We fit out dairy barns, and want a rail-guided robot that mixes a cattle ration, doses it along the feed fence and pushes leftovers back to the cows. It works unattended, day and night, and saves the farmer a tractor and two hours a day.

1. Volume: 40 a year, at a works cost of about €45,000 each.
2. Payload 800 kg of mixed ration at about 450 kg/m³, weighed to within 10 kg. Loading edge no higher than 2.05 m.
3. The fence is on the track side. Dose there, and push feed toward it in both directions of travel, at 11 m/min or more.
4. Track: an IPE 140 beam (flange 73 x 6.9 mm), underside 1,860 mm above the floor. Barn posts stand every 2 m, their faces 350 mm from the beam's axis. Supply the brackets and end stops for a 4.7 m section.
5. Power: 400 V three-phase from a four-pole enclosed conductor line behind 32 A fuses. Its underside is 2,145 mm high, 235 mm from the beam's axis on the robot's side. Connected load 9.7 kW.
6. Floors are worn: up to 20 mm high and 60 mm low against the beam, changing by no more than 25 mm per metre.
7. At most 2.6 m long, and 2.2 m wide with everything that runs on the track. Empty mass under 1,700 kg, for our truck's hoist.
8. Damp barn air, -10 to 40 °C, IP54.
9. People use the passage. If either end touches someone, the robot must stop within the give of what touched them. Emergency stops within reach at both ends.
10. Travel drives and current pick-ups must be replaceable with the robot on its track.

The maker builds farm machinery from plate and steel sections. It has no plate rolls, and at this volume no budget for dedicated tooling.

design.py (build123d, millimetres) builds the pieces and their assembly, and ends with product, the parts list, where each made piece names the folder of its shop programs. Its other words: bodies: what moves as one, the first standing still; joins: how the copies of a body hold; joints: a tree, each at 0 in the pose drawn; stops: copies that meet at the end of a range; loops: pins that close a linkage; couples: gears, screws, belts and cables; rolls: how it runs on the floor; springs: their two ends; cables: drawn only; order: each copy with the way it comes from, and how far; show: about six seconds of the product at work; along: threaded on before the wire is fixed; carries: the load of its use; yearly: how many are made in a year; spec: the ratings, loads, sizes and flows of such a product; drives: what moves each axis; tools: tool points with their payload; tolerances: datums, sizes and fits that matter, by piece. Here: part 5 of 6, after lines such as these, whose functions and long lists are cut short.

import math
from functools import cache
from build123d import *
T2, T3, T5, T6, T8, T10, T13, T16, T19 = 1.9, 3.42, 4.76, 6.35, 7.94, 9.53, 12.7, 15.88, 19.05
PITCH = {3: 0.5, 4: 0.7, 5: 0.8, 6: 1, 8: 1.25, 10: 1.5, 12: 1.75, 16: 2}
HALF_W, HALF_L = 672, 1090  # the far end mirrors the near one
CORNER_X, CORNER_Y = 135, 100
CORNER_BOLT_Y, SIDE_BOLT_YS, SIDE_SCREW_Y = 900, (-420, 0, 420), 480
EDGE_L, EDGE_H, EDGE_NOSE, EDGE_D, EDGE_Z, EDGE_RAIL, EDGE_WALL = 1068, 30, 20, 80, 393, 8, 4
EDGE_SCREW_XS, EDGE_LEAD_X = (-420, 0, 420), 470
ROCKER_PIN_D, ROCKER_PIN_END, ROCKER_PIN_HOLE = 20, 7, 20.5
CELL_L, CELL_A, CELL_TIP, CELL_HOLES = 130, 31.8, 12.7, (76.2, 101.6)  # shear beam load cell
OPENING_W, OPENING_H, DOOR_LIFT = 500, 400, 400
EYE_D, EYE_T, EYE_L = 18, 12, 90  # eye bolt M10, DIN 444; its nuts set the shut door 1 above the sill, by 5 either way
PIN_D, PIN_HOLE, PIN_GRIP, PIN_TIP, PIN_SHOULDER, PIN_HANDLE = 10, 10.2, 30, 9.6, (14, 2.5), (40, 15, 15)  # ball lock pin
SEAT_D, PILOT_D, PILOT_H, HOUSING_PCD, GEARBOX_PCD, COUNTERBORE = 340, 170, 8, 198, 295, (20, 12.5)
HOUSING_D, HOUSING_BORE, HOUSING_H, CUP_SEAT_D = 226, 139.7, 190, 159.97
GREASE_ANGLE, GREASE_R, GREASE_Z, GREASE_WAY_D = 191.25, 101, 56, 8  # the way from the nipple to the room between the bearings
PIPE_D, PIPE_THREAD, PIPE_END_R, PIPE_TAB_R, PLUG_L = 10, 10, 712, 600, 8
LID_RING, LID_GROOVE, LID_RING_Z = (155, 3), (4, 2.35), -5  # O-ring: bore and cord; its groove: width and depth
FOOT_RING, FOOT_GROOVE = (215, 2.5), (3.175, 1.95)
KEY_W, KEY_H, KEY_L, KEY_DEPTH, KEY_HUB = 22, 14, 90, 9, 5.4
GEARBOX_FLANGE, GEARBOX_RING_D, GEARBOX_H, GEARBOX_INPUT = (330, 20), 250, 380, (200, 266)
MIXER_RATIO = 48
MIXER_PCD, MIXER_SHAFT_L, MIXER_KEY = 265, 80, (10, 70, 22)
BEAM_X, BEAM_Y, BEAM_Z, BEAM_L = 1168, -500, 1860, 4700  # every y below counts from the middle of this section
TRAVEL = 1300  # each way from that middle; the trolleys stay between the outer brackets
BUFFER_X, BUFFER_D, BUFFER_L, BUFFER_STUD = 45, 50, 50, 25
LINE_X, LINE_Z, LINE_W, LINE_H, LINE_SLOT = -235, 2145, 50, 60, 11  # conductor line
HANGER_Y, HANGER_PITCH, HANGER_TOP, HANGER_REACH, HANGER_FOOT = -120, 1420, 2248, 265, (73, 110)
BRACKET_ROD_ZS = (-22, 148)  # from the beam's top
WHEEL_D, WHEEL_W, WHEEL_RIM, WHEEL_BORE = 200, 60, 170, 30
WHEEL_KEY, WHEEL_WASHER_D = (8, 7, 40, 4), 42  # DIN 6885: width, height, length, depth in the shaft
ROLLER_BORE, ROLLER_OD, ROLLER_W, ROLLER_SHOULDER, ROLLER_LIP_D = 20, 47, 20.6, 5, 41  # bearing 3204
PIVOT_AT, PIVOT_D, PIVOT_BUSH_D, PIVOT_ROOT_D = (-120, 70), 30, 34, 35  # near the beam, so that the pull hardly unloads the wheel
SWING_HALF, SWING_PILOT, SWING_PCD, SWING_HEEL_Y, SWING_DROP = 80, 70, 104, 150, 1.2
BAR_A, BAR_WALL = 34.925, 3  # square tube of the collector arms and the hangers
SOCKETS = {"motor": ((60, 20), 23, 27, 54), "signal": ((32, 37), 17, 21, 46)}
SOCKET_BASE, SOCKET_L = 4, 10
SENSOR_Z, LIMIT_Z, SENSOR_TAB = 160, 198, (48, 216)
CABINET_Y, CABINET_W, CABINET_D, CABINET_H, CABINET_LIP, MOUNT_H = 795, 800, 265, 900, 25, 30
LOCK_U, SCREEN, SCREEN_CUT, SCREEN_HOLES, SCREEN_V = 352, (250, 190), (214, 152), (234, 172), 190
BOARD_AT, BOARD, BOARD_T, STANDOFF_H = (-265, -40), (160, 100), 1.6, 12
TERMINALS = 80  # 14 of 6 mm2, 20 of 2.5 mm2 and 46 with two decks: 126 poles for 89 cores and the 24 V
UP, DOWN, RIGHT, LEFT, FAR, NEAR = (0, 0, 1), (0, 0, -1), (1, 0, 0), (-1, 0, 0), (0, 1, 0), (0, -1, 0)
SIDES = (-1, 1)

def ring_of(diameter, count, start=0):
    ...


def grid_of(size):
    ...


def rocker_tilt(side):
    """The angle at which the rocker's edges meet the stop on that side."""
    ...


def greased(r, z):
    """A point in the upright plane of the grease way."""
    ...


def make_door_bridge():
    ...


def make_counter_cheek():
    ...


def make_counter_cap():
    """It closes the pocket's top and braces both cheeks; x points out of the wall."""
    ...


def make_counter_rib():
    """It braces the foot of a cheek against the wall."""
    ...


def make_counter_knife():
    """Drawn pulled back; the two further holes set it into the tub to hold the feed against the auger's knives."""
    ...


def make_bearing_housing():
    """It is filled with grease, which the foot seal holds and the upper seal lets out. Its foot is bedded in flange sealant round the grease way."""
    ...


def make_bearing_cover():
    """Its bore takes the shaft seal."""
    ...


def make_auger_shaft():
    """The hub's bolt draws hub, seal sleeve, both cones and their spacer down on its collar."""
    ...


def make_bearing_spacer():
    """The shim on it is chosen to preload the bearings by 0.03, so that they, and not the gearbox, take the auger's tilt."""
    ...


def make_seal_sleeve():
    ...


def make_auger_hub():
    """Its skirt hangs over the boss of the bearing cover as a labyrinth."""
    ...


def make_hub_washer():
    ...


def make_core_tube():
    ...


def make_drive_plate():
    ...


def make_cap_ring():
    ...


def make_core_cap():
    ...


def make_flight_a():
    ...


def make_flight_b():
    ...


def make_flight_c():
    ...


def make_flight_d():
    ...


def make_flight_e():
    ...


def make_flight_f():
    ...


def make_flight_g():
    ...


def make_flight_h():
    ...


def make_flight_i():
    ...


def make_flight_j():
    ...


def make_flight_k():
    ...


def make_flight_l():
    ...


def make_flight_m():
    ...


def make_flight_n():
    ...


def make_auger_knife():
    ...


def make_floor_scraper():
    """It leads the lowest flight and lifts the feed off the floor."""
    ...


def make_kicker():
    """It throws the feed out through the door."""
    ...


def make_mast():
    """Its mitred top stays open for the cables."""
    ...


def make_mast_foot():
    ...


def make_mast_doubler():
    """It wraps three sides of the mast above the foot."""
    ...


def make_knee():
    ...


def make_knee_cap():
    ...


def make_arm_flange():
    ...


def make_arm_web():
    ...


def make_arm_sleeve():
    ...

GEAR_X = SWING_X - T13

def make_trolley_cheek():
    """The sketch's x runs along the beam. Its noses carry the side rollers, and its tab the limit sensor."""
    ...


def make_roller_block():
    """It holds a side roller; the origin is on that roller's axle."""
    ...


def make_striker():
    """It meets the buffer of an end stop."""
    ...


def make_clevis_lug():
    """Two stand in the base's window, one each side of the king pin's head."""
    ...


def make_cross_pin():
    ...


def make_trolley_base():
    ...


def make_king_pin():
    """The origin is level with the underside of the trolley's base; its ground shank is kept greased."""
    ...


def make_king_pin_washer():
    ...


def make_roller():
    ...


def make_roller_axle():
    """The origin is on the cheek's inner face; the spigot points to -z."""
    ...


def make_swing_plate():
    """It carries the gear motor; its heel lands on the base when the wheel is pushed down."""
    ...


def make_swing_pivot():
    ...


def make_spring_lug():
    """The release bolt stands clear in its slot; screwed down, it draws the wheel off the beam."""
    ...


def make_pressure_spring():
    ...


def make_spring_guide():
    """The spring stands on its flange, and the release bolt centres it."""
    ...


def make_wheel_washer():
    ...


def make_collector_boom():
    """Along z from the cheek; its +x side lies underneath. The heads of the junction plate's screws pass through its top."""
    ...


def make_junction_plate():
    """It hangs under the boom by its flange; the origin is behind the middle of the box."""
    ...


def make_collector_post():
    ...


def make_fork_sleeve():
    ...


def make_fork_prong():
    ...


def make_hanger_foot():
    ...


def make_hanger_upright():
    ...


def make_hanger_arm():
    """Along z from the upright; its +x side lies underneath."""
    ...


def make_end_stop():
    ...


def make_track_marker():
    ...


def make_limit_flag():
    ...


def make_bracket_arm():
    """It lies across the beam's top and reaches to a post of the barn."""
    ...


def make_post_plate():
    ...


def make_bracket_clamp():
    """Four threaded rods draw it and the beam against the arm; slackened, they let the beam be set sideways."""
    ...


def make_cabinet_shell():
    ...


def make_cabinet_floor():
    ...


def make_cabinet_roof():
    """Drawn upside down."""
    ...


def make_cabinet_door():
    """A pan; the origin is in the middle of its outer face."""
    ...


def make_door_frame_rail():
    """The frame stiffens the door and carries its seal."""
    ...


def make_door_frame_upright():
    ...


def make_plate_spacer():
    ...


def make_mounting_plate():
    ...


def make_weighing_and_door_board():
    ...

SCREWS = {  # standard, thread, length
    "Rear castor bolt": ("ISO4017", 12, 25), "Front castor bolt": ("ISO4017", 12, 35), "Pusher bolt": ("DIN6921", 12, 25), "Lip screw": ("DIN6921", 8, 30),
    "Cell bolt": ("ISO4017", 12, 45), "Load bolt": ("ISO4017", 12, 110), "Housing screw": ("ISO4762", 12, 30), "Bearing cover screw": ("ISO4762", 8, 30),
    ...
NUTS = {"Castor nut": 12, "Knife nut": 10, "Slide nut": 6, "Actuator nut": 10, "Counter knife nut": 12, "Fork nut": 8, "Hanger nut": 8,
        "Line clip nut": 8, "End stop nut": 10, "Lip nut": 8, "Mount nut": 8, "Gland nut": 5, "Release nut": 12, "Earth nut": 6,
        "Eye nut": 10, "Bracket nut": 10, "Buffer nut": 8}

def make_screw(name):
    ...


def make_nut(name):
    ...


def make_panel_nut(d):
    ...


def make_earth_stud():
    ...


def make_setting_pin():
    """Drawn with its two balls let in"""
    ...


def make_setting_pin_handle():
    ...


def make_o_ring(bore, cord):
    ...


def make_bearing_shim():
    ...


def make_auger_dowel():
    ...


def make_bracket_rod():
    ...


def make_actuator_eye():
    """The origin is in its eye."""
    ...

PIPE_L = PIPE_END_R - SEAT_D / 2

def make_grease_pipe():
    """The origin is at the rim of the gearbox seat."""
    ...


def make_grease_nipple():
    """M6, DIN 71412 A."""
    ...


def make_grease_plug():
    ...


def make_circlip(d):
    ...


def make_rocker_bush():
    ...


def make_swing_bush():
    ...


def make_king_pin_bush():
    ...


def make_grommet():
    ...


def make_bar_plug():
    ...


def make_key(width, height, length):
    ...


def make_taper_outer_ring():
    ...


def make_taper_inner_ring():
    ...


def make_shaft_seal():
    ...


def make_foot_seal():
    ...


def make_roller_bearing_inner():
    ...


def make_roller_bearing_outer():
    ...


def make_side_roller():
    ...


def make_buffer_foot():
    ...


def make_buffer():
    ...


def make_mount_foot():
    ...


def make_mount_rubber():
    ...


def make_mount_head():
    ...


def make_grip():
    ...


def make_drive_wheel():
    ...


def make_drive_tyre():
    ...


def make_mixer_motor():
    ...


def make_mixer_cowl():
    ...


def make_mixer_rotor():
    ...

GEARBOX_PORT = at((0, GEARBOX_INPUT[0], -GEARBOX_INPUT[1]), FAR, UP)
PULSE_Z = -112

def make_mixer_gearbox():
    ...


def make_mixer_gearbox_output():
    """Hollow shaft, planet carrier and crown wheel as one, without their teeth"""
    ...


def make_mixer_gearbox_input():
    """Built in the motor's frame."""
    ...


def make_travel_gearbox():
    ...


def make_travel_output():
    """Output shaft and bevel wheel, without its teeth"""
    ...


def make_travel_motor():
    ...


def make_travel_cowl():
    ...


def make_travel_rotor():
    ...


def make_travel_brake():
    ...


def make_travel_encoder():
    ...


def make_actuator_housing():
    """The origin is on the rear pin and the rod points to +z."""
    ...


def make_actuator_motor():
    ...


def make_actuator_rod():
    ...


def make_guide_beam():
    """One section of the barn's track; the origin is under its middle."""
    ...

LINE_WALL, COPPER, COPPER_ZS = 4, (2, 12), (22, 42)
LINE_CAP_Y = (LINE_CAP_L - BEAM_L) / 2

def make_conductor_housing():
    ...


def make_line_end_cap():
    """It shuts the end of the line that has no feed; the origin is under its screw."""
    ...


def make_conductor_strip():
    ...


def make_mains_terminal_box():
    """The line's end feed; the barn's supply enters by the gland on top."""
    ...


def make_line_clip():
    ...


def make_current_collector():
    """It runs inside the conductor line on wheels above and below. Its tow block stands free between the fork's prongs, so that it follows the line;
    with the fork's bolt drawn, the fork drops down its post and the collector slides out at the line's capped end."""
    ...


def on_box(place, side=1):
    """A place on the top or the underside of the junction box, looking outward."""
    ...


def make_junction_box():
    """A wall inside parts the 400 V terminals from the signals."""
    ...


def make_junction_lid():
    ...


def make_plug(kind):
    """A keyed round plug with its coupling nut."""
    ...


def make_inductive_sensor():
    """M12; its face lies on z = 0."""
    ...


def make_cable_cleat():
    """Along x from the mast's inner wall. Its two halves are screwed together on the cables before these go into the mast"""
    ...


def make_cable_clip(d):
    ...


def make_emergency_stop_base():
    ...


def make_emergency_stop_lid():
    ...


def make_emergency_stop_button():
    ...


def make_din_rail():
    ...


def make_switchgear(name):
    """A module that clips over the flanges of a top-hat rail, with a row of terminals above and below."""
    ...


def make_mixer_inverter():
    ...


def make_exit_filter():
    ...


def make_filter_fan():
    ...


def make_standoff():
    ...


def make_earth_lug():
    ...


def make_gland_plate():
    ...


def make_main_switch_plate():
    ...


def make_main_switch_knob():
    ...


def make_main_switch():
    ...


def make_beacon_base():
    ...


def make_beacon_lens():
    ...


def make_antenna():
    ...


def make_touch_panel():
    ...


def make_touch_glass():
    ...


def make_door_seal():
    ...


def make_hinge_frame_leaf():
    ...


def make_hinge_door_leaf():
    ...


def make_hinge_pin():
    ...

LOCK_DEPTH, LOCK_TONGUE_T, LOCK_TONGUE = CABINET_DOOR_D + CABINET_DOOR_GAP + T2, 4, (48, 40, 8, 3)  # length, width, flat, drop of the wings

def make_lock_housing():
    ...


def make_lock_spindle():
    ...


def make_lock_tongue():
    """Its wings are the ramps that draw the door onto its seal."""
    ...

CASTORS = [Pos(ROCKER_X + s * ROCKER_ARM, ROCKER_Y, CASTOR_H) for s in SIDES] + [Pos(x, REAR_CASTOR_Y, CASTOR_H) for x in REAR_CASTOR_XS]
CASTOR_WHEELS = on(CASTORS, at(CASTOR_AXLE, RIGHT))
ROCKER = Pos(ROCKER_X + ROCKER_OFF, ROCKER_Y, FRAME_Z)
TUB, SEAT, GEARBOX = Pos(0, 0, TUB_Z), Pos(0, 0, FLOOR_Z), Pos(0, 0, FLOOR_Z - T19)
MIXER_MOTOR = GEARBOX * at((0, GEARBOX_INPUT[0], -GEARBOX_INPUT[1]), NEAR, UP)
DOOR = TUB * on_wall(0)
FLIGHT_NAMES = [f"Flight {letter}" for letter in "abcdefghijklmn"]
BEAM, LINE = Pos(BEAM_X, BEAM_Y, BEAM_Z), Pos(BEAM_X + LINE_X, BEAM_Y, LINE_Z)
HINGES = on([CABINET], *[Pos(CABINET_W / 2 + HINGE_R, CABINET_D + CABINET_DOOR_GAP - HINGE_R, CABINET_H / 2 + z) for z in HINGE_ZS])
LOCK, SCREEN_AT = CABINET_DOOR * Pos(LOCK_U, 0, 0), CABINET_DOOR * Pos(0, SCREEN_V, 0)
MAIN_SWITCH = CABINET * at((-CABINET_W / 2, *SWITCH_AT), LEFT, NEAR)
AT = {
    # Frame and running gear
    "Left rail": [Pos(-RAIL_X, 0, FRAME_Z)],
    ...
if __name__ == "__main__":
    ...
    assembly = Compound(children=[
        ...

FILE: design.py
        *[place * make_door_bridge() for place in AT["Door bridge"]],  # Door bridge
        *[place * make_actuator_eye() for place in AT["Actuator eye"]],  # Actuator eye
        *[place * make_nut("Eye nut") for place in AT["Eye nut"]],  # Eye nut
        *[place * make_actuator_housing() for place in AT["Actuator housing"]],  # Actuator housing
        *[place * make_actuator_motor() for place in AT["Actuator motor"]],  # Actuator motor
        *[place * make_actuator_rod() for place in AT["Actuator rod"]],  # Actuator rod
        *[place * make_screw("Actuator bolt") for place in AT["Actuator bolt"]],  # Actuator bolt
        *[place * make_nut("Actuator nut") for place in AT["Actuator nut"]],  # Actuator nut
        *[place * make_counter_cheek() for place in AT["Counter cheek"]],  # Counter cheek
        *[place * make_counter_cap() for place in AT["Counter cap"]],  # Counter cap
        *[place * make_counter_rib() for place in AT["Counter rib"]],  # Counter rib
        *[place * make_counter_knife() for place in AT["Counter knife"]],  # Counter knife
        *[place * make_screw("Counter knife bolt") for place in AT["Counter knife bolt"]],  # Counter knife bolt
        *[place * make_nut("Counter knife nut") for place in AT["Counter knife nut"]],  # Counter knife nut
        *[place * make_setting_pin() for place in AT["Setting pin"]],  # Setting pin
        *[place * make_setting_pin_handle() for place in AT["Setting pin handle"]],  # Setting pin handle
        *[place * make_grip() for place in AT["Grip"]],  # Grip
        *[place * make_bearing_housing() for place in AT["Bearing housing"]],  # Bearing housing
        *[place * make_screw("Housing screw") for place in AT["Housing screw"]],  # Housing screw
        *[place * make_taper_outer_ring() for place in AT["Taper outer ring"]],  # Taper outer ring
        *[place * make_taper_inner_ring() for place in AT["Taper inner ring"]],  # Taper inner ring
        *[place * make_bearing_cover() for place in AT["Bearing cover"]],  # Bearing cover
        *[place * make_bearing_spacer() for place in AT["Bearing spacer"]],  # Bearing spacer
        *[place * make_seal_sleeve() for place in AT["Seal sleeve"]],  # Seal sleeve
        *[place * make_bearing_shim() for place in AT["Bearing shim"]],  # Bearing shim
        *[place * make_o_ring(*LID_RING) for place in AT["Cover O-ring"]],  # Cover O-ring
        *[place * make_o_ring(*FOOT_RING) for place in AT["Housing O-ring"]],  # Housing O-ring
        *[place * make_screw("Bearing cover screw") for place in AT["Bearing cover screw"]],  # Bearing cover screw
        *[place * make_shaft_seal() for place in AT["Shaft seal"]],  # Shaft seal
        *[place * make_foot_seal() for place in AT["Foot seal"]],  # Foot seal
        *[place * make_grease_plug() for place in AT["Grease plug"]],  # Grease plug
        *[place * make_grease_pipe() for place in AT["Grease pipe"]],  # Grease pipe
        *[place * make_grease_nipple() for place in AT["Grease nipple"]],  # Grease nipple
        *[place * make_auger_shaft() for place in AT["Auger shaft"]],  # Auger shaft
        *[place * make_key(KEY_W, KEY_H, KEY_L) for place in AT["Auger key"]],  # Auger key
        *[place * make_auger_hub() for place in AT["Auger hub"]],  # Auger hub
        *[place * make_auger_dowel() for place in AT["Auger dowel"]],  # Auger dowel
        *[place * make_hub_washer() for place in AT["Hub washer"]],  # Hub washer
        *[place * make_screw("Hub bolt, thread lock") for place in AT["Hub bolt, thread lock"]],  # Hub bolt, thread lock
        *[place * make_mixer_gearbox() for place in AT["Mixer gearbox"]],  # Mixer gearbox
        *[place * make_mixer_gearbox_output() for place in AT["Mixer gearbox output"]],  # Mixer gearbox output
        *[place * make_mixer_gearbox_input() for place in AT["Mixer gearbox input"]],  # Mixer gearbox input
        *[place * make_screw("Gearbox bolt") for place in AT["Gearbox bolt"]],  # Gearbox bolt
        *[place * make_mixer_motor() for place in AT["Mixer motor"]],  # Mixer motor
        *[place * make_mixer_cowl() for place in AT["Mixer cowl"]],  # Mixer cowl
        *[place * make_mixer_rotor() for place in AT["Mixer rotor"]],  # Mixer rotor
        *[place * make_screw("Mixer motor bolt") for place in AT["Mixer motor bolt"]],  # Mixer motor bolt
        *[place * make_inductive_sensor() for place in AT["Pulse sensor"]],  # Pulse sensor
        *[place * make_core_tube() for place in AT["Core tube"]],  # Core tube
        *[place * make_drive_plate() for place in AT["Drive plate"]],  # Drive plate
        *[place * make_screw("Auger bolt") for place in AT["Auger bolt"]],  # Auger bolt
        *[place * make_cap_ring() for place in AT["Cap ring"]],  # Cap ring
        *[place * make_core_cap() for place in AT["Core cap"]],  # Core cap
        *[place * make_screw("Cap screw, thread lock") for place in AT["Cap screw, thread lock"]],  # Cap screw, thread lock
        *[place * make_flight_a() for place in AT["Flight a"]],  # Flight a
        *[place * make_flight_b() for place in AT["Flight b"]],  # Flight b
        *[place * make_flight_c() for place in AT["Flight c"]],  # Flight c
        *[place * make_flight_d() for place in AT["Flight d"]],  # Flight d
        *[place * make_flight_e() for place in AT["Flight e"]],  # Flight e
        *[place * make_flight_f() for place in AT["Flight f"]],  # Flight f
        *[place * make_flight_g() for place in AT["Flight g"]],  # Flight g
        *[place * make_flight_h() for place in AT["Flight h"]],  # Flight h
        *[place * make_flight_i() for place in AT["Flight i"]],  # Flight i
        *[place * make_flight_j() for place in AT["Flight j"]],  # Flight j
        *[place * make_flight_k() for place in AT["Flight k"]],  # Flight k
        *[place * make_flight_l() for place in AT["Flight l"]],  # Flight l
        *[place * make_flight_m() for place in AT["Flight m"]],  # Flight m
        *[place * make_flight_n() for place in AT["Flight n"]],  # Flight n
        *[place * make_floor_scraper() for place in AT["Floor scraper"]],  # Floor scraper
        *[place * make_kicker() for place in AT["Kicker"]],  # Kicker
        *[place * make_auger_knife() for place in AT["Auger knife"]],  # Auger knife
        *[place * make_screw("Knife bolt") for place in AT["Knife bolt"]],  # Knife bolt
        *[place * make_nut("Knife nut") for place in AT["Knife nut"]],  # Knife nut
        *[place * make_mast() for place in AT["Mast"]],  # Mast
        *[place * make_mast_foot() for place in AT["Mast foot"]],  # Mast foot
        *[place * make_screw("Mast bolt") for place in AT["Mast bolt"]],  # Mast bolt
        *[place * make_mast_doubler() for place in AT["Mast doubler"]],  # Mast doubler
        *[place * make_knee() for place in AT["Knee"]],  # Knee
        *[place * make_knee_cap() for place in AT["Knee cap"]],  # Knee cap
        *[place * make_arm_flange() for place in AT["Arm flange"]],  # Arm flange
        *[place * make_arm_web() for place in AT["Arm web"]],  # Arm web
        *[place * make_arm_sleeve() for place in AT["Arm sleeve"]],  # Arm sleeve
        *[place * make_king_pin_bush() for place in AT["King pin bush"]],  # King pin bush
        *[place * make_grommet() for place in AT["Mast grommet"]],  # Mast grommet
        *[place * make_cable_cleat() for place in AT["Cable cleat"]],  # Cable cleat
        *[place * make_screw("Cleat screw") for place in AT["Cleat screw"]],  # Cleat screw
        *[place * make_emergency_stop_base() for place in AT["Emergency stop base"]],  # Emergency stop base
        *[place * make_emergency_stop_lid() for place in AT["Emergency stop lid"]],  # Emergency stop lid
        *[place * make_emergency_stop_button() for place in AT["Emergency stop button"]],  # Emergency stop button
        *[place * make_screw("Stop screw") for place in AT["Stop screw"]],  # Stop screw
        *[place * make_cable_clip(7) for place in AT["Cable clip"]],  # Cable clip
        *[place * make_screw("Clip screw") for place in AT["Clip screw"]],  # Clip screw
        *[place * make_trolley_base() for place in AT["Trolley base"]],  # Trolley base
        *[place * make_trolley_cheek() for place in AT["Trolley cheek"]],  # Trolley cheek
        *[place * make_clevis_lug() for place in AT["Clevis lug"]],  # Clevis lug
        *[place * make_roller_block() for place in AT["Roller block"]],  # Roller block
        *[place * make_striker() for place in AT["Striker"]],  # Striker
        *[place * make_cross_pin() for place in AT["Cross pin"]],  # Cross pin
        *[place * make_rocker_bush() for place in AT["Cross pin bush"]],  # Cross pin bush
        *[place * make_circlip(ROCKER_PIN_D) for place in AT["Cross pin circlip"]],  # Cross pin circlip
        *[place * make_king_pin() for place in AT["King pin"]],  # King pin
        *[place * make_king_pin_washer() for place in AT["King pin washer"]],  # King pin washer
        *[place * make_screw("King pin bolt, thread lock") for place in AT["King pin bolt, thread lock"]],  # King pin bolt, thread lock
        *[place * make_roller() for place in AT["Roller"]],  # Roller
        *[place * make_roller_bearing_outer() for place in AT["Roller bearing outer"]],  # Roller bearing outer
        *[place * make_roller_bearing_inner() for place in AT["Roller bearing inner"]],  # Roller bearing inner
        *[place * make_circlip(ROLLER_OD) for place in AT["Roller circlip"]],  # Roller circlip
        *[place * make_side_roller() for place in AT["Side roller"]],  # Side roller
        *[place * make_roller_bearing_inner() for place in AT["Side roller inner"]],  # Side roller inner
        *[place * make_roller_axle() for place in AT["Roller axle"]],  # Roller axle
        *[place * make_circlip(ROLLER_BORE) for place in AT["Axle circlip"]],  # Axle circlip
        *[place * make_screw("Axle bolt") for place in AT["Axle bolt"]],  # Axle bolt
        *[place * make_swing_plate() for place in AT["Swing plate"]],  # Swing plate
        *[place * make_swing_pivot() for place in AT["Swing pivot"]],  # Swing pivot
        *[place * make_circlip(PIVOT_D) for place in AT["Swing circlip"]],  # Swing circlip
        *[place * make_swing_bush() for place in AT["Swing bush"]],  # Swing bush
        *[place * make_spring_lug() for place in AT["Spring lug"]],  # Spring lug
        *[place * make_pressure_spring() for place in AT["Pressure spring"]],  # Pressure spring
        *[place * make_spring_guide() for place in AT["Spring guide"]],  # Spring guide
        *[place * make_screw("Release bolt") for place in AT["Release bolt"]],  # Release bolt
        *[place * make_nut("Release nut") for place in AT["Release nut"]],  # Release nut
        *[place * make_travel_gearbox() for place in AT["Travel gearbox"]],  # Travel gearbox
        *[place * make_travel_output() for place in AT["Travel output"]],  # Travel output
        *[place * make_travel_motor() for place in AT["Travel motor"]],  # Travel motor
        *[place * make_travel_cowl() for place in AT["Travel cowl"]],  # Travel cowl
        *[place * make_travel_rotor() for place in AT["Travel rotor"]],  # Travel rotor
        *[place * make_travel_brake() for place in AT["Travel brake"]],  # Travel brake
        *[place * make_travel_encoder() for place in AT["Travel encoder"]],  # Travel encoder
        *[place * make_screw("Gear motor screw") for place in AT["Gear motor screw"]],  # Gear motor screw
        *[place * make_key(*WHEEL_KEY[:3]) for place in AT["Wheel key"]],  # Wheel key
        *[place * make_drive_wheel() for place in AT["Drive wheel"]],  # Drive wheel
        *[place * make_drive_tyre() for place in AT["Drive tyre"]],  # Drive tyre
        *[place * make_wheel_washer() for place in AT["Wheel washer"]],  # Wheel washer
        *[place * make_screw("Wheel screw, thread lock") for place in AT["Wheel screw, thread lock"]],  # Wheel screw, thread lock
        *[place * make_collector_boom() for place in AT["Collector boom"]],  # Collector boom
        *[place * make_collector_post() for place in AT["Collector post"]],  # Collector post
        *[place * make_fork_sleeve() for place in AT["Fork sleeve"]],  # Fork sleeve
        *[place * make_fork_prong() for place in AT["Fork prong"]],  # Fork prong
        *[place * make_screw("Fork bolt") for place in AT["Fork bolt"]],  # Fork bolt
        *[place * make_nut("Fork nut") for place in AT["Fork nut"]],  # Fork nut
        *[place * make_bar_plug() for place in AT["Post plug"]],  # Post plug
        *[place * make_current_collector() for place in AT["Current collector"]],  # Current collector
        *[place * make_junction_plate() for place in AT["Junction plate"]],  # Junction plate
        *[place * make_screw("Boom screw, thread lock") for place in AT["Boom screw, thread lock"]],  # Boom screw, thread lock
        *[place * make_junction_box() for place in AT["Junction box"]],  # Junction box
        *[place * make_junction_lid() for place in AT["Junction lid"]],  # Junction lid
        *[place * make_screw("Junction screw") for place in AT["Junction screw"]],  # Junction screw
        *[place * make_plug("motor") for place in AT["Motor plug"]],  # Motor plug
        *[place * make_plug("signal") for place in AT["Signal plug"]],  # Signal plug
        *[place * make_inductive_sensor() for place in AT["Track sensor"]],  # Track sensor
        *[place * make_panel_nut(12) for place in AT["Sensor nut"]],  # Sensor nut
        *[place * make_inductive_sensor() for place in AT["Limit sensor"]],  # Limit sensor
        *[place * make_panel_nut(12) for place in AT["Limit nut"]],  # Limit nut
        *[place * make_guide_beam() for place in AT["Guide beam"]],  # Guide beam
        *[place * make_bracket_arm() for place in AT["Bracket arm"]],  # Bracket arm
        *[place * make_post_plate() for place in AT["Post plate"]],  # Post plate
        *[place * make_bracket_clamp() for place in AT["Bracket clamp"]],  # Bracket clamp

        *[place * make_bracket_rod() for place in AT["Bracket rod"]],  # Bracket rod
        *[place * make_nut("Bracket nut") for place in AT["Bracket nut"]],  # Bracket nut
        *[place * make_hanger_foot() for place in AT["Hanger foot"]],  # Hanger foot
        *[place * make_hanger_upright() for place in AT["Hanger upright"]],  # Hanger upright
        *[place * make_hanger_arm() for place in AT["Hanger arm"]],  # Hanger arm
        *[place * make_screw("Hanger bolt") for place in AT["Hanger bolt"]],  # Hanger bolt
        *[place * make_nut("Hanger nut") for place in AT["Hanger nut"]],  # Hanger nut
        *[place * make_bar_plug() for place in AT["Hanger plug"]],  # Hanger plug
        *[place * make_conductor_housing() for place in AT["Conductor housing"]],  # Conductor housing
        *[place * make_mains_terminal_box() for place in AT["Mains terminal box"]],  # Mains terminal box
        *[place * make_line_end_cap() for place in AT["Line end cap"]],  # Line end cap
        *[place * make_screw("Line cap screw") for place in AT["Line cap screw"]],  # Line cap screw
        *[place * make_conductor_strip() for place in AT["Conductor strip"]],  # Conductor strip
        *[place * make_line_clip() for place in AT["Line clip"]],  # Line clip
        *[place * make_nut("Line clip nut") for place in AT["Line clip nut"]],  # Line clip nut
        *[place * make_end_stop() for place in AT["End stop"]],  # End stop
        *[place * make_screw("End stop bolt") for place in AT["End stop bolt"]],  # End stop bolt
        *[place * make_nut("End stop nut") for place in AT["End stop nut"]],  # End stop nut
        *[place * make_buffer_foot() for place in AT["Buffer foot"]],  # Buffer foot
        *[place * make_buffer() for place in AT["Buffer"]],  # Buffer
        *[place * make_nut("Buffer nut") for place in AT["Buffer nut"]],  # Buffer nut
        *[place * make_track_marker() for place in AT["Track marker"]],  # Track marker
        *[place * make_limit_flag() for place in AT["Limit flag"]],  # Limit flag
        *[place * make_screw("Marker screw, thread lock") for place in AT["Marker screw, thread lock"]],  # Marker screw, thread lock
        *[place * make_mount_foot() for place in AT["Mount foot"]],  # Mount foot
        *[place * make_mount_rubber() for place in AT["Mount rubber"]],  # Mount rubber
        *[place * make_mount_head() for place in AT["Mount head"]],  # Mount head
        *[place * make_nut("Mount nut") for place in AT["Mount nut"]],  # Mount nut
        *[place * make_screw("Mount screw") for place in AT["Mount screw"]],  # Mount screw
        *[place * make_cabinet_floor() for place in AT["Cabinet floor"]],  # Cabinet floor
        *[place * make_cabinet_shell() for place in AT["Cabinet shell"]],  # Cabinet shell
        *[place * make_cabinet_roof() for place in AT["Cabinet roof"]],  # Cabinet roof
        *[place * make_cabinet_door() for place in AT["Cabinet door"]],  # Cabinet door
        *[place * make_door_frame_rail() for place in AT["Door frame rail"]],  # Door frame rail
        *[place * make_door_frame_upright() for place in AT["Door frame upright"]],  # Door frame upright
        *[place * make_door_seal() for place in AT["Door seal"]],  # Door seal
        *[place * make_hinge_frame_leaf() for place in AT["Hinge frame leaf"]],  # Hinge frame leaf
        *[place * make_hinge_door_leaf() for place in AT["Hinge door leaf"]],  # Hinge door leaf
        *[place * make_hinge_pin() for place in AT["Hinge pin"]],  # Hinge pin
        *[place * make_lock_housing() for place in AT["Lock housing"]],  # Lock housing
        *[place * make_lock_spindle() for place in AT["Lock spindle"]],  # Lock spindle
        *[place * make_lock_tongue() for place in AT["Lock tongue"]],  # Lock tongue
        *[place * make_screw("Lock screw") for place in AT["Lock screw"]],  # Lock screw
        *[place * make_panel_nut(22) for place in AT["Panel nut"]],  # Panel nut
        *[place * make_touch_panel() for place in AT["Touch panel"]],  # Touch panel
        *[place * make_touch_glass() for place in AT["Touch glass"]],  # Touch glass
        *[place * make_screw("Screen screw") for place in AT["Screen screw"]],  # Screen screw
        *[place * make_plate_spacer() for place in AT["Plate spacer"]],  # Plate spacer
        *[place * make_mounting_plate() for place in AT["Mounting plate"]],  # Mounting plate
        *[place * make_screw("Plate bolt") for place in AT["Plate bolt"]],  # Plate bolt
        *[place * make_din_rail() for place in AT["DIN rail"]],  # DIN rail
        *[place * make_screw("Switchgear screw, nylon patch") for place in AT["Switchgear screw, nylon patch"]],  # Switchgear screw, nylon patch
        *[place * make_switchgear("Travel inverter") for place in AT["Travel inverter"]],  # Travel inverter
        *[place * make_switchgear("Door supply") for place in AT["Door supply"]],  # Door supply
        *[place * make_switchgear("Power supply") for place in AT["Power supply"]],  # Power supply
        *[place * make_switchgear("Controller") for place in AT["Controller"]],  # Controller
        *[place * make_switchgear("Radio modem") for place in AT["Radio modem"]],  # Radio modem
        *[place * make_switchgear("Mixer breaker") for place in AT["Mixer breaker"]],  # Mixer breaker
        *[place * make_switchgear("Travel breaker") for place in AT["Travel breaker"]],  # Travel breaker
        *[place * make_switchgear("Control breaker") for place in AT["Control breaker"]],  # Control breaker
        *[place * make_switchgear("Circuit protector") for place in AT["Circuit protector"]],  # Circuit protector
        *[place * make_switchgear("Contactor") for place in AT["Contactor"]],  # Contactor
        *[place * make_switchgear("Safety relay") for place in AT["Safety relay"]],  # Safety relay
        *[place * make_switchgear("Terminal row") for place in AT["Terminal row"]],  # Terminal row
        *[place * make_mixer_inverter() for place in AT["Mixer inverter"]],  # Mixer inverter
        *[place * make_standoff() for place in AT["Standoff"]],  # Standoff
        *[place * make_weighing_and_door_board() for place in AT["Weighing and door board"]],  # Weighing and door board
        *[place * make_screw("Board screw") for place in AT["Board screw"]],  # Board screw
        *[place * make_earth_stud() for place in AT["Earth stud"]],  # Earth stud
        *[place * make_earth_lug() for place in AT["Earth lug"]],  # Earth lug
        *[place * make_nut("Earth nut") for place in AT["Earth nut"]],  # Earth nut
        *[place * make_gland_plate() for place in AT["Gland plate"]],  # Gland plate
        *[place * make_screw("Gland screw") for place in AT["Gland screw"]],  # Gland screw
        *[place * make_nut("Gland nut") for place in AT["Gland nut"]],  # Gland nut
        *[place * make_main_switch_plate() for place in AT["Main switch plate"]],  # Main switch plate
        *[place * make_main_switch_knob() for place in AT["Main switch knob"]],  # Main switch knob
        *[place * make_main_switch() for place in AT["Main switch"]],  # Main switch
        *[place * make_filter_fan() for place in AT["Filter fan"]],  # Filter fan
        *[place * make_exit_filter() for place in AT["Exit filter"]],  # Exit filter
        *[place * make_beacon_base() for place in AT["Beacon base"]],  # Beacon base
        *[place * make_beacon_lens() for place in AT["Beacon lens"]],  # Beacon lens
        *[place * make_antenna() for place in AT["Antenna"]],  # Antenna
        *[place * make_panel_nut(12) for place in AT["Antenna nut"]],  # Antenna nut
    ])


# ---------------------------------------------------------------- the product

S235, S355, C45, SHEET_STEEL, STAINLESS = "mild steel S235", "structural steel S355", "steel C45", "galvanised steel DX51D", "stainless steel 304"
ZINC, GREY, BRIGHT, BLACK = "zinc steel", "#a4a8b4 paint", "steel", "black plastic"
FRAME = ["Left rail", "Right rail", "Cross member", "Rocker bearer", "Castor pad", "Cell pad", "Mast seat", "Pusher seat", "Rocker stop", "Deck bearer", "Deck post", "Deck support",
         "Wing pad", "Bumper stay", "Cable comb", "Cable tab"]
SHELL = ["Tub floor", "Door wall", "Far wall", "Near wall", "Support ring", "Ring flange", "Floor rib", "Gearbox seat", "Near guide", "Far guide", "Door bridge",
         "Counter cheek", "Counter cap", "Counter rib", "Lifting lug", "Pipe tab"]
AUGER = ["Core tube", "Drive plate", "Cap ring", *FLIGHT_NAMES, "Floor scraper", "Kicker"]
MAST = ["Mast", "Mast doubler", "Knee", "Knee cap", "Arm flange", "Arm web", "Arm sleeve"]
TROLLEY = ["Trolley base", "Trolley cheek", "Clevis lug", "Roller block", "Striker", "Collector boom", "Collector post"]
SWING = ["Swing plate", "Swing pivot", "Spring lug"]
HANGER = ["Hanger foot", "Hanger upright", "Hanger arm"]
BRACKET = ["Bracket arm", "Post plate", "Bracket clamp"]
PANELS = ["Front deck", "Rear deck", "Front bumper bar", "Rear bumper bar", "Side panel", "Corner panel", "Apron corner panel"]
MADE = [  # material, finish, pieces
    (S235, ZINC, FRAME + MAST + HANGER + BRACKET + ["Fork sleeve", "Fork prong", "End stop", "Track marker", "Limit flag", "King pin washer", "Wheel washer", "Cover spacer",
                                                    "Cell washer", "Spring guide", "Junction plate", "Mounting plate"]),
    (S355, ZINC, TROLLEY + SWING + ["Rocker", "Pusher blade", "Pusher hanger", "Castor wing", "Wing plate", "Wing rib", "Mast foot"]),
    (S355, GREY, SHELL + ["Door", "Door lug"]),
    (S355, BRIGHT, AUGER + ["Core cap", "Bearing housing", "Bearing cover", "Bearing spacer", "Hub washer"]),
    (SHEET_STEEL, ZINC, PANELS + ["Apron strip", "Lip strip", "Wing strip", "Cell cover"]),
    (S235, "#e0a81e paint", ["Door guard"]),
    ("alloy steel 42CrMo4", "#6a4634 paint", ["Counter knife"]),
    (C45, ZINC, ["Rocker pin", "King pin", "Cross pin", "Cell sleeve", "Roller", "Roller axle"]),
    (C45, BRIGHT, ["Auger hub", "Seal sleeve"]),
    ("alloy steel 42CrMo4", BRIGHT, ["Auger shaft", "Auger knife"]),
    (STAINLESS, "stainless steel", ["Cabinet floor", "Cabinet shell", "Cabinet roof", "Cabinet door", "Door frame rail", "Door frame upright", "Plate spacer"]),
    ("spring steel", ZINC, ["Pressure spring"]),
    ("HDPE", BLACK, ["Door slide"]),
    ("rubber NR", "black rubber", ["Pusher lip", "Wing lip"]),
    ("fabric", "#b4b8c0 plastic", ["Apron", "Foot hem", "Side hem"]),
    ("FR4", "green plastic", ["Weighing and door board"]),
]


def thread(d, start, end, male=False, pitch=None):
    return {"male": male, "d": d, "pitch": pitch or PITCH[d], "from": xyz(start), "to": xyz(end)}


def xyz(place):
    return [round(c, 4) + 0 for c in (place.position if isinstance(place, Location) else Vector(place))]


def way_of(place, way=UP):
    return xyz((place * Pos(*way)).position - place.position)


def unit(bought, parts):
    """The pieces of one bought unit: name, then material, finish, grams and threads."""
    return {name: {"bought": bought, "material": material, "finish": finish, "grams": grams, **({"threads": list(threads)} if threads else {})}
            for name, (material, finish, grams, *threads) in parts.items()}


def screw_entry(standard, d, length):
    if standard != "DIN6921":
        return {"bought": f"{standard} M{d}x{length}", "finish": ZINC}
    return {"bought": f"hex flange bolt M{d} x {length}, class 8.8, zinc plated, DIN 6921", "material": "steel, class 8.8", "finish": ZINC,
            "grams": round({6: 5, 8: 10.5, 12: 30}[d] + 0.0052 * d * d * length, 1), "threads": [thread(d, (0, 0, -2 * PITCH[d]), (0, 0, -length), True)]}


STEEL, ALU, IRON, PA, DRIVE_GREY = "steel", "aluminium", "cast iron", "PA6", "#8c9196 paint"
BEARING_STEEL, PU = "bearing steel 100Cr6", "polyurethane 92 Shore A"
OUTPUT_END = -GEAR_X + WHEEL_W / 2 - 2
SWITCHGEAR_NAMES = {  # as sold, grams
    "Travel inverter": ("frequency inverter 400 V, 0.55 kW, 1.7 A, with brake output, encoder input and safe torque off", 900),
    "Door supply": ("rail power supply for motors, 400 V in, 24 V 10 A out, with constant-current limit", 1100),
    "Power supply": ("rail power supply 400 V in, 24 V 10 A out", 1100),
    "Controller": ("programmable controller 24 V, 14 inputs, 10 outputs, RS-485", 450),
    "Radio modem": ("rail radio modem 24 V, 2.4 GHz", 200),
    "Mixer breaker": ("circuit breaker, 3 poles, C 25 A", 360),
    "Travel breaker": ("circuit breaker, 3 poles, C 6 A", 360),
    "Control breaker": ("circuit breaker, 2 poles, C 2 A", 240),
    "Circuit protector": ("electronic circuit protector 24 V, 8 channels, each set from 1 to 6 A", 170),
    "Contactor": ("contactor, 3 poles, 400 V 32 A, coil 24 V, with force-guided auxiliary contacts", 550),
    "Safety relay": ("safety relay 24 V, two channels, with inputs for safety edges and limit sensors", 350),
    "Terminal row": (f"row of {TERMINALS} rail terminals, 126 poles, to 6 mm2 and 41 A, with earth terminals: two shrouded blocks for the feeds, the rest with coded plugs", 1400),
}
BOUGHT = {
    **{name: screw_entry(*size) for name, size in SCREWS.items()},
    **{name: {"bought": f"ISO7040 M{d}"} for name, d in NUTS.items()},
    **{name: {"bought": "CLINCH M6"} for name in ("Bearer nut", "Sheet nut")},
    "Slide washer": {"bought": "ISO7089 M6"},
    "Cover O-ring": {"bought": "ORING {}x{}".format(*LID_RING)},
    "Housing O-ring": {"bought": "ORING {}x{}".format(*FOOT_RING)},
    **unit("blind rivet nut M8, flat head, sheet 3-5.5, steel", {"Rail nut": (STEEL, ZINC, 7.3, thread(8, (0, 0, -11), (0, 0, -19)))}),
    **unit("weld stud M6 x 12, ISO 13918 PT, stainless, for earth", {"Earth stud": (STAINLESS, "stainless steel", 2.3, thread(6, (0, 0, 2), (0, 0, 12), True))}),
    **unit("ball lock pin with T handle, 10 across, grip 30, stainless", {"Setting pin": (STAINLESS, "stainless steel", 32), "Setting pin handle": (PA, BLACK, 9)}),
    **unit("shim ring DIN 988 90 x 110 x 0.5, steel", {"Bearing shim": (STEEL, BRIGHT, 12)}),
    **unit("shim ring DIN 988 20 x 28 x 2, stainless", {"Rocker shim": (STAINLESS, "stainless steel", 4.7)}),
    **unit("dowel pin ISO 8734 16 m6 x 30, hardened", {"Auger dowel": (BEARING_STEEL, "ground steel", 46)}),
    **unit("eye bolt DIN 444 LB M10 x 90, zinc plated", {"Actuator eye": (STEEL, ZINC, 66, thread(10, (0, 0, 15), (0, 0, EYE_L), True))}),
    **unit("threaded rod DIN 976 M10 x 170, class 8.8, zinc plated", {
        "Bracket rod": ("steel, class 8.8", ZINC, 85, thread(10, (0, 0, 0), (0, 0, BRACKET_ROD_ZS[1] - BRACKET_ROD_ZS[0]), True))}),
    **unit("extension pipe for a grease nipple, 10 x 2.5, male end M10x1, female end M6, zinc plated", {
        "Grease pipe": (STEEL, ZINC, 258, thread(PIPE_D, (0, 0, 0), (0, 0, -PIPE_THREAD), True, 1), thread(6, (0, 0, PIPE_L), (0, 0, PIPE_L - 9)))}),
    **unit("grease nipple DIN 71412 A M6, zinc plated", {"Grease nipple": (STEEL, ZINC, 3, thread(6, (0, 0, 0), (0, 0, -5.5), True))}),
    **unit("hexagon socket pipe plug DIN 906 M8x1, stainless", {"Grease plug": (STAINLESS, "stainless steel", 2.6, thread(GREASE_WAY_D, (0, 0, 0), (0, 0, -PLUG_L), True, 1))}),
    **unit("flanged polyurethane cushion 62 x 22, neck 38, 90 Shore A", {"Cell cushion": ("polyurethane 90 Shore A", "#c0742c rubber", 68)}),
    **unit("polyurethane ring 62 x 22 x 12, 90 Shore A", {"Rebound ring": ("polyurethane 90 Shore A", "#c0742c rubber", 38)}),
    **unit("heavy swivel castor, top plate 175 x 140, 300 x 80 polyurethane, 2000 kg", {
        "Castor plate": (STEEL, ZINC, 2900), "Castor fork": (STEEL, ZINC, 4100), "Castor wheel": (IRON, DRIVE_GREY, 9900), "Castor tyre": (PU, "#8a5a2a rubber", 1260)}),
    **{name: unit("flanged composite bush 20 x 23 x 11.5, flange 30", {name: ("steel-backed PTFE", BRIGHT, 12)})[name] for name in ("Rocker bush", "Cross pin bush")},
    **unit("flanged composite bush 30 x 34 x 16, flange 42", {"Swing bush": ("steel-backed PTFE", BRIGHT, 31)}),
    **unit("flanged composite bush 40 x 44 x 26, flange 53", {"King pin bush": ("steel-backed PTFE", BRIGHT, 62)}),
    **{name: unit("shaft circlip DIN 471 20 x 1.2, groove 19 x 1.3", {name: ("spring steel", "blackened steel", 1.3)})[name]
       for name in ("Rocker circlip", "Axle circlip", "Cross pin circlip")},
    **unit("shaft circlip DIN 471 30 x 1.5, groove 28.6 x 1.6", {"Swing circlip": ("spring steel", "blackened steel", 3.2)}),
    **unit("bore circlip DIN 472 47 x 1.75, groove 49.5 x 1.85", {"Roller circlip": ("spring steel", "blackened steel", 6.1)}),
    **unit("parallel key DIN6885 A 22 x 14 x 90, steel C45", {"Auger key": (C45, BRIGHT, 206)}),
    **unit("parallel key DIN6885 A 8 x 7 x 40, steel C45", {"Wheel key": (C45, BRIGHT, 17)}),
    **unit("shear beam load cell 2000 kg, 3 mV/V, 350 ohm, IP68", {"Load cell": ("stainless steel", "stainless steel", 900, thread(12, (0, 0, CELL_A), (0, 0, 0)))}),
    **unit("safety edge 30 x 80 with its rail, 60 overtravel, 8.2 kohm, 1068 long", {
        "Safety edge rail": (ALU, ALU, 520, *[thread(5, (x, 0, 0), (x, 0, EDGE_RAIL)) for x in EDGE_SCREW_XS]), "Safety edge": ("rubber EPDM", "#3a3c3e rubber", 880)}),
    **unit("electric linear actuator 24 V 7 A, 3000 N, 20 mm/s, stroke 400, self-locking, with end switches, potentiometer and suppressed motor", {
        "Actuator housing": (ALU, ALU, 1250), "Actuator motor": (STEEL, "black paint", 525), "Actuator rod": ("stainless steel", "stainless steel", 1000)}),
    **unit("push-on handle grip 26 x 85, for a flat bar 16 x 12.7", {"Grip": ("rubber EPDM", "black rubber", 35)}),
    **unit("taper roller bearing 30218, 90 x 160 x 32.5", {
        "Taper outer ring": (BEARING_STEEL, "ground steel", 825), "Taper inner ring": (BEARING_STEEL, "ground steel", 1675)}),
    **unit("rotary shaft seal 100 x 120 x 12, type A, nbr", {"Shaft seal": ("rubber NBR", "black rubber", 60)}),
    **unit("rotary shaft seal 100 x 160 x 14, type A, nbr", {"Foot seal": ("rubber NBR", "black rubber", 170)}),
    **unit("right-angle planetary gearbox 48:1, 4000 N m, hollow shaft 80, IEC 132 input, oil filled", {
        "Mixer gearbox": (IRON, DRIVE_GREY, 88000, *[thread(12, GEARBOX_PORT * Pos(x, y), GEARBOX_PORT * Pos(x, y, -24)) for x, y in ring_of(MIXER_PCD, 4, 45)],
                          thread(12, (-GEARBOX_RING_D / 2, 0, PULSE_Z), (24 - GEARBOX_RING_D / 2, 0, PULSE_Z), pitch=1)),
        "Mixer gearbox output": (STEEL, BRIGHT, 24000), "Mixer gearbox input": (STEEL, BRIGHT, 4500)}),
    **unit("three-phase motor, frame 132 B5, 400 V 15 A, 7.5 kW, 1450 rpm, IP55, with thermistors", {
        "Mixer motor": (ALU, DRIVE_GREY, 39000), "Mixer cowl": (STEEL, DRIVE_GREY, 1400), "Mixer rotor": (STEEL, BRIGHT, 18000)}),
    **{name: entry for name in ("Pulse sensor", "Track sensor") for entry in unit("inductive sensor M12, 24 V, 8 mm range, IP67", {
        name: ("brass", "nickel", 35, thread(12, (0, 0, 0), (0, 0, 52), True, 1))}).values()},
    **unit("inductive safety sensor M12, 24 V, 8 mm range, two outputs, IP67", {"Limit sensor": ("brass", "nickel", 35, thread(12, (0, 0, 0), (0, 0, 52), True, 1))}),
    **{name: entry for name, d, pitch in (("Sensor nut", 12, 1), ("Limit nut", 12, 1), ("Antenna nut", 12, 1), ("Panel nut", 22, 1.5))
       for entry in unit(f"panel nut M{d}x{pitch}, 5 thick, brass", {name: ("brass", "nickel", d * 0.6, thread(d, (0, 0, 0), (0, 0, 5), pitch=pitch))}).values()},
    **unit("two-part cable cleat for three cables, M6 insert", {"Cable cleat": (PA, BLACK, 45, thread(6, (0, 0, 0), (12, 0, 0)))}),
    **{name: unit("push-in rubber grommet for a hole of 22", {name: ("rubber EPDM", "black rubber", 2)})[name] for name in ("Rail grommet", "Mast grommet", "Tab grommet", "Comb grommet")},
    **{name: unit("rubber end plug for square tube 34.9 x 3", {name: ("rubber EPDM", "#b4b8c0 rubber", 6)})[name] for name in ("Post plug", "Hanger plug")},
    **unit("rubber end plug for box tube 101.6 x 76.2 x 4.76", {"Rail plug": ("rubber EPDM", "black rubber", 36)}),
    **unit("open rubber edge guard for box tube 101.6 x 76.2 x 4.76", {"Rail edge guard": ("rubber EPDM", "black rubber", 18)}),
    **unit("filter fan 24 V 12 W, 170 m3/h, IP54, cut-out 177", {"Filter fan": ("ABS", "#c8cacc plastic", 1000)}),
    **unit("exit filter, IP54, cut-out 177", {"Exit filter": ("ABS", "#c8cacc plastic", 400)}),
    **unit("cable clip 7, nylon", {"Cable clip": (PA, BLACK, 2)}),
    **unit("cable clip 9, nylon", {"Door cable clip": (PA, BLACK, 2)}),
    **unit("emergency stop station 70 x 96, 40 mm head, 2 NC, 24 V, IP66", {
        "Emergency stop base": ("PC", "#b8bcc0 plastic", 55), "Emergency stop lid": ("PC", "#e6b422 plastic", 110), "Emergency stop button": ("PC", "#c0281e plastic", 25)}),
    **unit("double-row ball bearing 3204-2RS, 20 x 47 x 20.6", {
        "Roller bearing outer": (BEARING_STEEL, "ground steel", 105), "Roller bearing inner": (BEARING_STEEL, "ground steel", 55)}),
    **unit("track roller LR5204-2RS, double-row ball bearing, 20 x 52 x 20.6", {
        "Side roller": (BEARING_STEEL, "ground steel", 170), "Side roller inner": (BEARING_STEEL, "ground steel", 55)}),
    **unit("three-phase induction gear motor IEC 71, 400 V 1.1 A, 0.37 kW, 1370 rpm, with 2.5 N m brake, encoder and helical bevel gearbox 68:1", {
        "Travel gearbox": (ALU, DRIVE_GREY, 7200, *[thread(10, (x, y, 0), (x, y, -18)) for x, y in ring_of(SWING_PCD, 4, 45)]),
        "Travel output": (STEEL, BRIGHT, 3600, thread(10, (0, 0, OUTPUT_END), (0, 0, OUTPUT_END - 22))),
        "Travel motor": (ALU, DRIVE_GREY, 4700), "Travel cowl": (STEEL, "#7d8288 paint", 300), "Travel rotor": (STEEL, BRIGHT, 1500),
        "Travel brake": (STEEL, "blackened steel", 900), "Travel encoder": (ALU, BLACK, 90)}),
    **unit("drive wheel 200 x 60, polyurethane on cast iron, bore 30 with keyway, 900 kg", {
        "Drive wheel": (IRON, DRIVE_GREY, 4200), "Drive tyre": (PU, "#c0742c rubber", 620)}),
    **unit("current collector, 4 poles, 400 V 40 A, with tow block", {"Current collector": (PA, "#404244 plastic", 480)}),
    **unit("junction box 160 x 100 x 90, IP66, with 20 touch-proof terminals 32 A, partition, 7 cable glands and 2 sockets", {
        "Junction box": ("PC", "#505356 plastic", 720, *[thread(d, on_box(place) * Pos(0, 0, SOCKET_BASE), on_box(place) * Pos(0, 0, SOCKET_BASE + SOCKET_L), True, 1)
                                                         for place, d, *_ in SOCKETS.values()]),
        "Junction lid": ("PC", "#505356 plastic", 110)}),
    **{f"{kind.title()} plug": unit(bought, {kind: ("brass", "nickel", grams, thread(SOCKETS[kind][1], (0, 0, 0), (0, 0, SOCKET_L + 1), pitch=1))})[kind]
       for kind, bought, grams in (("motor", "keyed round plug M23, 8 poles, 630 V 9 A, IP67", 120), ("signal", "keyed round plug M17, 17 poles, 60 V 3 A, IP67", 55))},
    **unit("steel beam IPE 140, galvanised, 4.7 m section of the barn's track", {"Guide beam": (S235, ZINC, 60600)}),
    **unit("enclosed conductor line with its mains feed, 4 poles, 400 V 60 A, 4.7 m", {
        "Conductor housing": ("PVC", "#9a9c98 plastic", 4950, thread(4, (0, LINE_CAP_Y, LINE_H), (0, LINE_CAP_Y, LINE_H - LINE_WALL))),
        "Conductor strip": ("copper", "copper", 1000),
        "Mains terminal box": ("PVC", "#9a9c98 plastic", 420)}),
    **unit("end cap of the conductor line", {"Line end cap": ("PVC", "#9a9c98 plastic", 45)}),
    **unit("cellular polyurethane buffer 50 x 50, stud M8 x 25", {
        "Buffer foot": (STEEL, ZINC, 56, thread(8, (0, 0, 0), (0, 0, -BUFFER_STUD), True)), "Buffer": ("polyurethane foam", "#d8c890 rubber", 48)}),
    **unit("hanger clip of the conductor line, stud M8", {
        "Line clip": (STEEL, ZINC, 160, thread(8, (0, 0, HANGER_TOP - BAR_A - LINE_Z), (0, 0, HANGER_TOP + 16 - LINE_Z), True))}),
    **unit("rubber buffer mount 40 x 30 M8, stud 23 mm and tapped hole", {
        "Mount foot": (STEEL, ZINC, 28, thread(8, (0, 0, 0), (0, 0, -23), True)), "Mount rubber": ("rubber NR", "black rubber", 36.6),
        "Mount head": (STEEL, ZINC, 22.2, thread(8, (0, 0, MOUNT_H), (0, 0, MOUNT_H - 8)))}),
    **unit("self-adhesive hollow door seal frame 10 x 8, sponge EPDM", {"Door seal": ("foam", "black rubber", 55)}),
    **unit("weld-on hinge 60 with loose pin, stainless", {
        "Hinge frame leaf": (STAINLESS, "stainless steel", 50), "Hinge door leaf": (STAINLESS, "stainless steel", 42), "Hinge pin": (STAINLESS, "stainless steel", 10)}),
    **unit("quarter-turn cabinet lock M22 with detent and square drive", {
        "Lock housing": ("zinc", "chrome", 60, thread(22, (0, 0, 0), (0, 0, -LOCK_DEPTH), True, 1.5)),
        "Lock spindle": ("zinc", "chrome", 17, thread(5, (0, 0, -LOCK_DEPTH - LOCK_TONGUE_T), (0, 0, 10 - LOCK_DEPTH - LOCK_TONGUE_T)))}),
    **unit("winged lock tongue 48 x 40, square 7", {"Lock tongue": (STEEL, ZINC, 58)}),
    **unit("touch panel 10 inch, 24 V 12 W, IP65", {
        "Touch panel": ("PC", BLACK, 1100, *[thread(4, (x, y, 0), (x, y, 8)) for x, y in grid_of(SCREEN_HOLES)]), "Touch glass": ("glass", "#101820 plastic", 160)}),
    **unit("top-hat rail 35 x 7.5, EN 60715, 510 long", {"DIN rail": (STEEL, ZINC, 170)}),
    **{name: entry for name, (bought, grams) in SWITCHGEAR_NAMES.items() for entry in unit(bought, {name: ("PC", "#c8cacc plastic", grams)}).values()},
    **unit("frequency inverter 400 V, 7.5 kW, 17 A, with fan and safe torque off", {"Mixer inverter": ("PC", "#404448 plastic", 4300)}),
    **unit("hexagon standoff M3 x 12, male and female", {
        "Standoff": ("brass", "nickel", 2.5, thread(3, (0, 0, 0), (0, 0, -6), True), thread(3, (0, 0, STANDOFF_H), (0, 0, STANDOFF_H - 7)))}),
    **unit("ring terminal M6 for 6 mm2, earth", {"Earth lug": ("copper", "tin", 4)}),
    **unit("cable entry plate with 17 sealing grommets, IP65", {"Gland plate": (PA, BLACK, 380)}),
    **unit("main switch, 6 poles, 400 V 40 A, lockable, with terminal shrouds, centre fixing 22", {
        "Main switch plate": (PA, "#e6b422 plastic", 30), "Main switch knob": (PA, "#c0281e plastic", 25), "Main switch": (PA, BLACK, 340)}),
    **unit("warning lamp with horn, 24 V 5 W, M22", {
        "Beacon base": ("PC", BLACK, 140, thread(22, (0, 0, 0), (0, 0, -14), True, 1.5)), "Beacon lens": ("PC", "#f08a14 plastic", 60)}),
    **unit("antenna 2.4 GHz, M12", {"Antenna": ("PC", BLACK, 60, thread(12, (0, 0, 0), (0, 0, -14), True, 1))}),
}
PIECES = {**{name: {"folder": name.lower().replace(" ", "_"), "material": material, "finish": finish} for material, finish, names in MADE for name in names}, **BOUGHT}
PIECES["Trolley cheek"]["threads"] = [thread(12, (0, z, 0), (0, z, T10), pitch=1) for z in (SENSOR_Z, LIMIT_Z)]
PIECES["Gearbox seat"]["threads"] = [thread(PIPE_D, greased(SEAT_D / 2, T19 / 2), greased(SEAT_D / 2 - PIPE_THREAD - 3, T19 / 2), pitch=1)]
PIECES["Bearing housing"]["threads"] = [thread(GREASE_WAY_D, greased(HOUSING_D / 2, GREASE_Z), greased(HOUSING_D / 2 - PLUG_L - 3, GREASE_Z), pitch=1)]


def all_of(*names):
    return [f"{name}-{n + 1}" for name in names for n in range(len(AT[name]))]


def share(k, parts, *names):
    """The copies that belong to one of several like groups."""
    return [copy for name in names for n, copy in enumerate(all_of(name)) if n * parts // len(AT[name]) == k]


def joined(how, base, *names):
    """Each copy of the named pieces with the copy of the base that it belongs to."""
    return [[copy, all_of(base)[n * len(AT[base]) // len(AT[name])], how] for name in names for n, copy in enumerate(all_of(name))]


def place_of(copy):
    name, n = copy.rsplit("-", 1)
    return AT[name][int(n) - 1]


def joint(name, kind, base, moves, place, way=UP, **words):
    return {"name": name, "type": kind, "on": base, "moves": moves, "at": xyz(place), "axis": way_of(place, way), **words}


def put(copies, way=None, travel=None):
    return {"put": copies, **({"from": xyz(way), "travel": travel} if way else {})}


def axial(copies, travel, way=UP):
    """Steps that bring each copy in along its own axis; those that come the same way share a step."""
    ways = {}
    for copy in copies:
        ways.setdefault(tuple(way_of(place_of(copy), way)), []).append(copy)
    return [put(group, direction, travel) for direction, group in ways.items()]


def driven(copies):
    """Steps that turn screws and nuts in."""
    names = dict.fromkeys(copy.rsplit("-", 1)[0] for copy in copies)
    return [step for name in names for step in axial([c for c in copies if c.rsplit("-", 1)[0] == name], SCREWS[name][2] + 2 if name in SCREWS else 2 * NUTS[name])]


def tucked(copies, travel, then):
    """Steps for what is brought in from the side, and only then along its axis."""
    return [{"put": [copy], "path": [xyz(Vector(way_of(place_of(copy))) * travel), xyz(then(place_of(copy).position))]} for copy in copies]


def radial(length):
    return lambda p: Vector(p.X, p.Y).normalized() * length


def group(name, *steps):
    return {"group": name, "steps": list(steps)}


def carrier(nut):
    """The bearer or edge panel that a self-clinching nut is pressed into."""
    x, y, _ = place_of(nut).position
    if nut.startswith("Bearer"):
        return f"Deck bearer-{1 + (x > 0) if y > 0 else 4 - (x > 0)}"
    if abs(x) < HALF_W - CORNER_X:
        return "Rear bumper bar-1" if y > 0 else "Front bumper bar-1"
    if abs(y) <= SIDE_SCREW_Y:
        return "Side panel-1"
    return f"Corner panel-{2 + (x > 0)}" if y > 0 else "Corner panel-1" if x > 0 else "Apron corner panel-1"


def nutted(copies, way, travel):
    """Steps that press the nuts into each of the copies on the bench, and then bring it in."""
    nuts = lambda copy: [nut for nut in all_of("Bearer nut", "Sheet nut") if carrier(nut) == copy]
    return [step for copy in copies for step in (group(f"{copy} with nuts", put([copy]), *axial(nuts(copy), 8)), put([f"@{copy} with nuts"], way, travel))]


ENDS_NAMED, CORNERS = ("front", "rear"), ("front left", "front right", "rear left", "rear right")
TRACK = ["Guide beam", *BRACKET, "Bracket rod", "Bracket nut", *HANGER, "Hanger bolt", "Hanger nut", "Hanger plug", "Conductor housing", "Conductor strip", "Mains terminal box",
         "Line end cap", "Line cap screw", "Line clip", "Line clip nut", "End stop", "End stop bolt", "End stop nut", "Buffer foot", "Buffer", "Buffer nut",
         "Track marker", "Limit flag", "Marker screw, thread lock"]
PLUGS, AXLE = [f"{kind.title()} plug" for kind in SOCKETS], ("Roller axle", "Axle circlip", "Axle bolt")
MOUNT, GEAR_MOTOR = ("Mount foot", "Mount rubber", "Mount head"), ("Travel gearbox", "Travel motor", "Travel cowl", "Travel brake", "Travel encoder")
CASTOR, EARTH = ("Castor plate", "Castor fork", "Castor wheel", "Castor tyre"), ("Earth stud", "Earth lug", "Earth nut")
ROCKER_TILTS = [rocker_tilt(side) for side in SIDES[::-1]]

BODIES = {
    "chassis": [],
    "rocker": all_of("Rocker", "Rocker bush", "Front castor bolt", "Castor nut") + share(0, 2, "Castor plate"),
    **{f"{corner} fork": share(k, 4, "Castor fork") for k, corner in enumerate(CORNERS)},
    **{f"{corner} wheel": share(k, 4, "Castor wheel", "Castor tyre") for k, corner in enumerate(CORNERS)},
    "auger": all_of(*AUGER, "Core cap", "Cap screw, thread lock", "Auger knife", "Knife bolt", "Knife nut", "Auger bolt", "Auger shaft", "Auger key", "Auger hub",
                    "Auger dowel", "Hub washer", "Hub bolt, thread lock", "Taper inner ring", "Bearing spacer", "Bearing shim", "Seal sleeve", "Mixer gearbox output"),
    "mixer rotor": all_of("Mixer rotor", "Mixer gearbox input"),
    "door": all_of("Door", "Door lug", "Actuator rod") + share(1, 2, "Actuator bolt", "Actuator nut"),
    "track": all_of(*TRACK),
    "cabinet door": all_of("Cabinet door", "Door frame rail", "Door frame upright", "Door seal", "Hinge door leaf", "Lock housing", "Touch panel", "Touch glass", "Screen screw")
    + ["Panel nut-1"] + share(2, 6, *EARTH),
    "lock": all_of("Lock spindle", "Lock tongue", "Lock screw"),
    "main switch": all_of("Main switch knob"),
}
JOINTS = [
    joint("rocker", "hinge", "chassis", "rocker", ROCKER, FAR, range=ROCKER_TILTS, holds_by="load"),  # the floor sets it
    *[joint(f"{corner} swivel", "hinge", "rocker" if k < 2 else "chassis", f"{corner} fork", CASTORS[k]) for k, corner in enumerate(CORNERS)],
    *[joint(f"{corner} wheel", "hinge", f"{corner} fork", f"{corner} wheel", CASTOR_WHEELS[k]) for k, corner in enumerate(CORNERS)],
    joint("auger", "hinge", "chassis", "auger", SEAT, DOWN),
    joint("mixer rotor", "hinge", "chassis", "mixer rotor", MIXER_MOTOR),
    joint("door", "slide", "chassis", "door", DOOR, range=[0, DOOR_LIFT]),
    joint("lock", "hinge", "cabinet door", "lock", LOCK, range=[0, 90], holds_by=["Lock spindle-1", "Lock housing-1"]),
    joint("cabinet door", "hinge", "chassis", "cabinet door", HINGES[0], DOWN, range=[0, 188], after={"lock": 90}, holds_by="hand"),
    joint("main switch", "hinge", "chassis", "main switch", MAIN_SWITCH, range=[0, 90], holds_by=["Main switch knob-1", "Main switch plate-1"]),
    joint("travel", "slide", "front trolley", "track", BEAM, NEAR, range=[BEAM_Y - TRAVEL, BEAM_Y + TRAVEL]),
]
STOPS_AT = [
    *[{"joint": "rocker", "at": tilt, "between": ["Rocker-1", stop]} for tilt, stop in zip(ROCKER_TILTS, all_of("Rocker stop")[::-1])],
    {"joint": "travel", "at": BEAM_Y - TRAVEL, "between": ["Striker-2", "Buffer-1"]},
    {"joint": "travel", "at": BEAM_Y + TRAVEL, "between": ["Striker-4", "Buffer-3"]},
]
COUPLES = [
    {"follows": "mixer rotor", "drive": "auger", "ratio": MIXER_RATIO, "between": ["Mixer gearbox input-1", "Mixer gearbox output-1"], "unit": True},
    {"follows": "travel", "drive": "front drive", "between": ["Guide beam-1", "Drive tyre-1"], "friction": True},
    {"follows": "rear drive", "drive": "travel", "between": ["Drive tyre-2", "Guide beam-1"], "friction": True},
]
DRIVES = [
    {"joint": "auger", "by": ["Mixer motor-1", "Mixer rotor-1"], "rated": 2200, "peak": 3300, "speed": 180},
    {"joint": "door", "by": ["Actuator housing-1", "Actuator rod-1"], "rated": 3000, "peak": 3000, "speed": 20, "brake": True},  # its self-locking screw is the brake
]
SPRINGS, COUNTER_WALLS, PIN_DRAWN = [], ("Near wall-1", "Far wall-1"), PIN_GRIP + PIN_TIP + 2
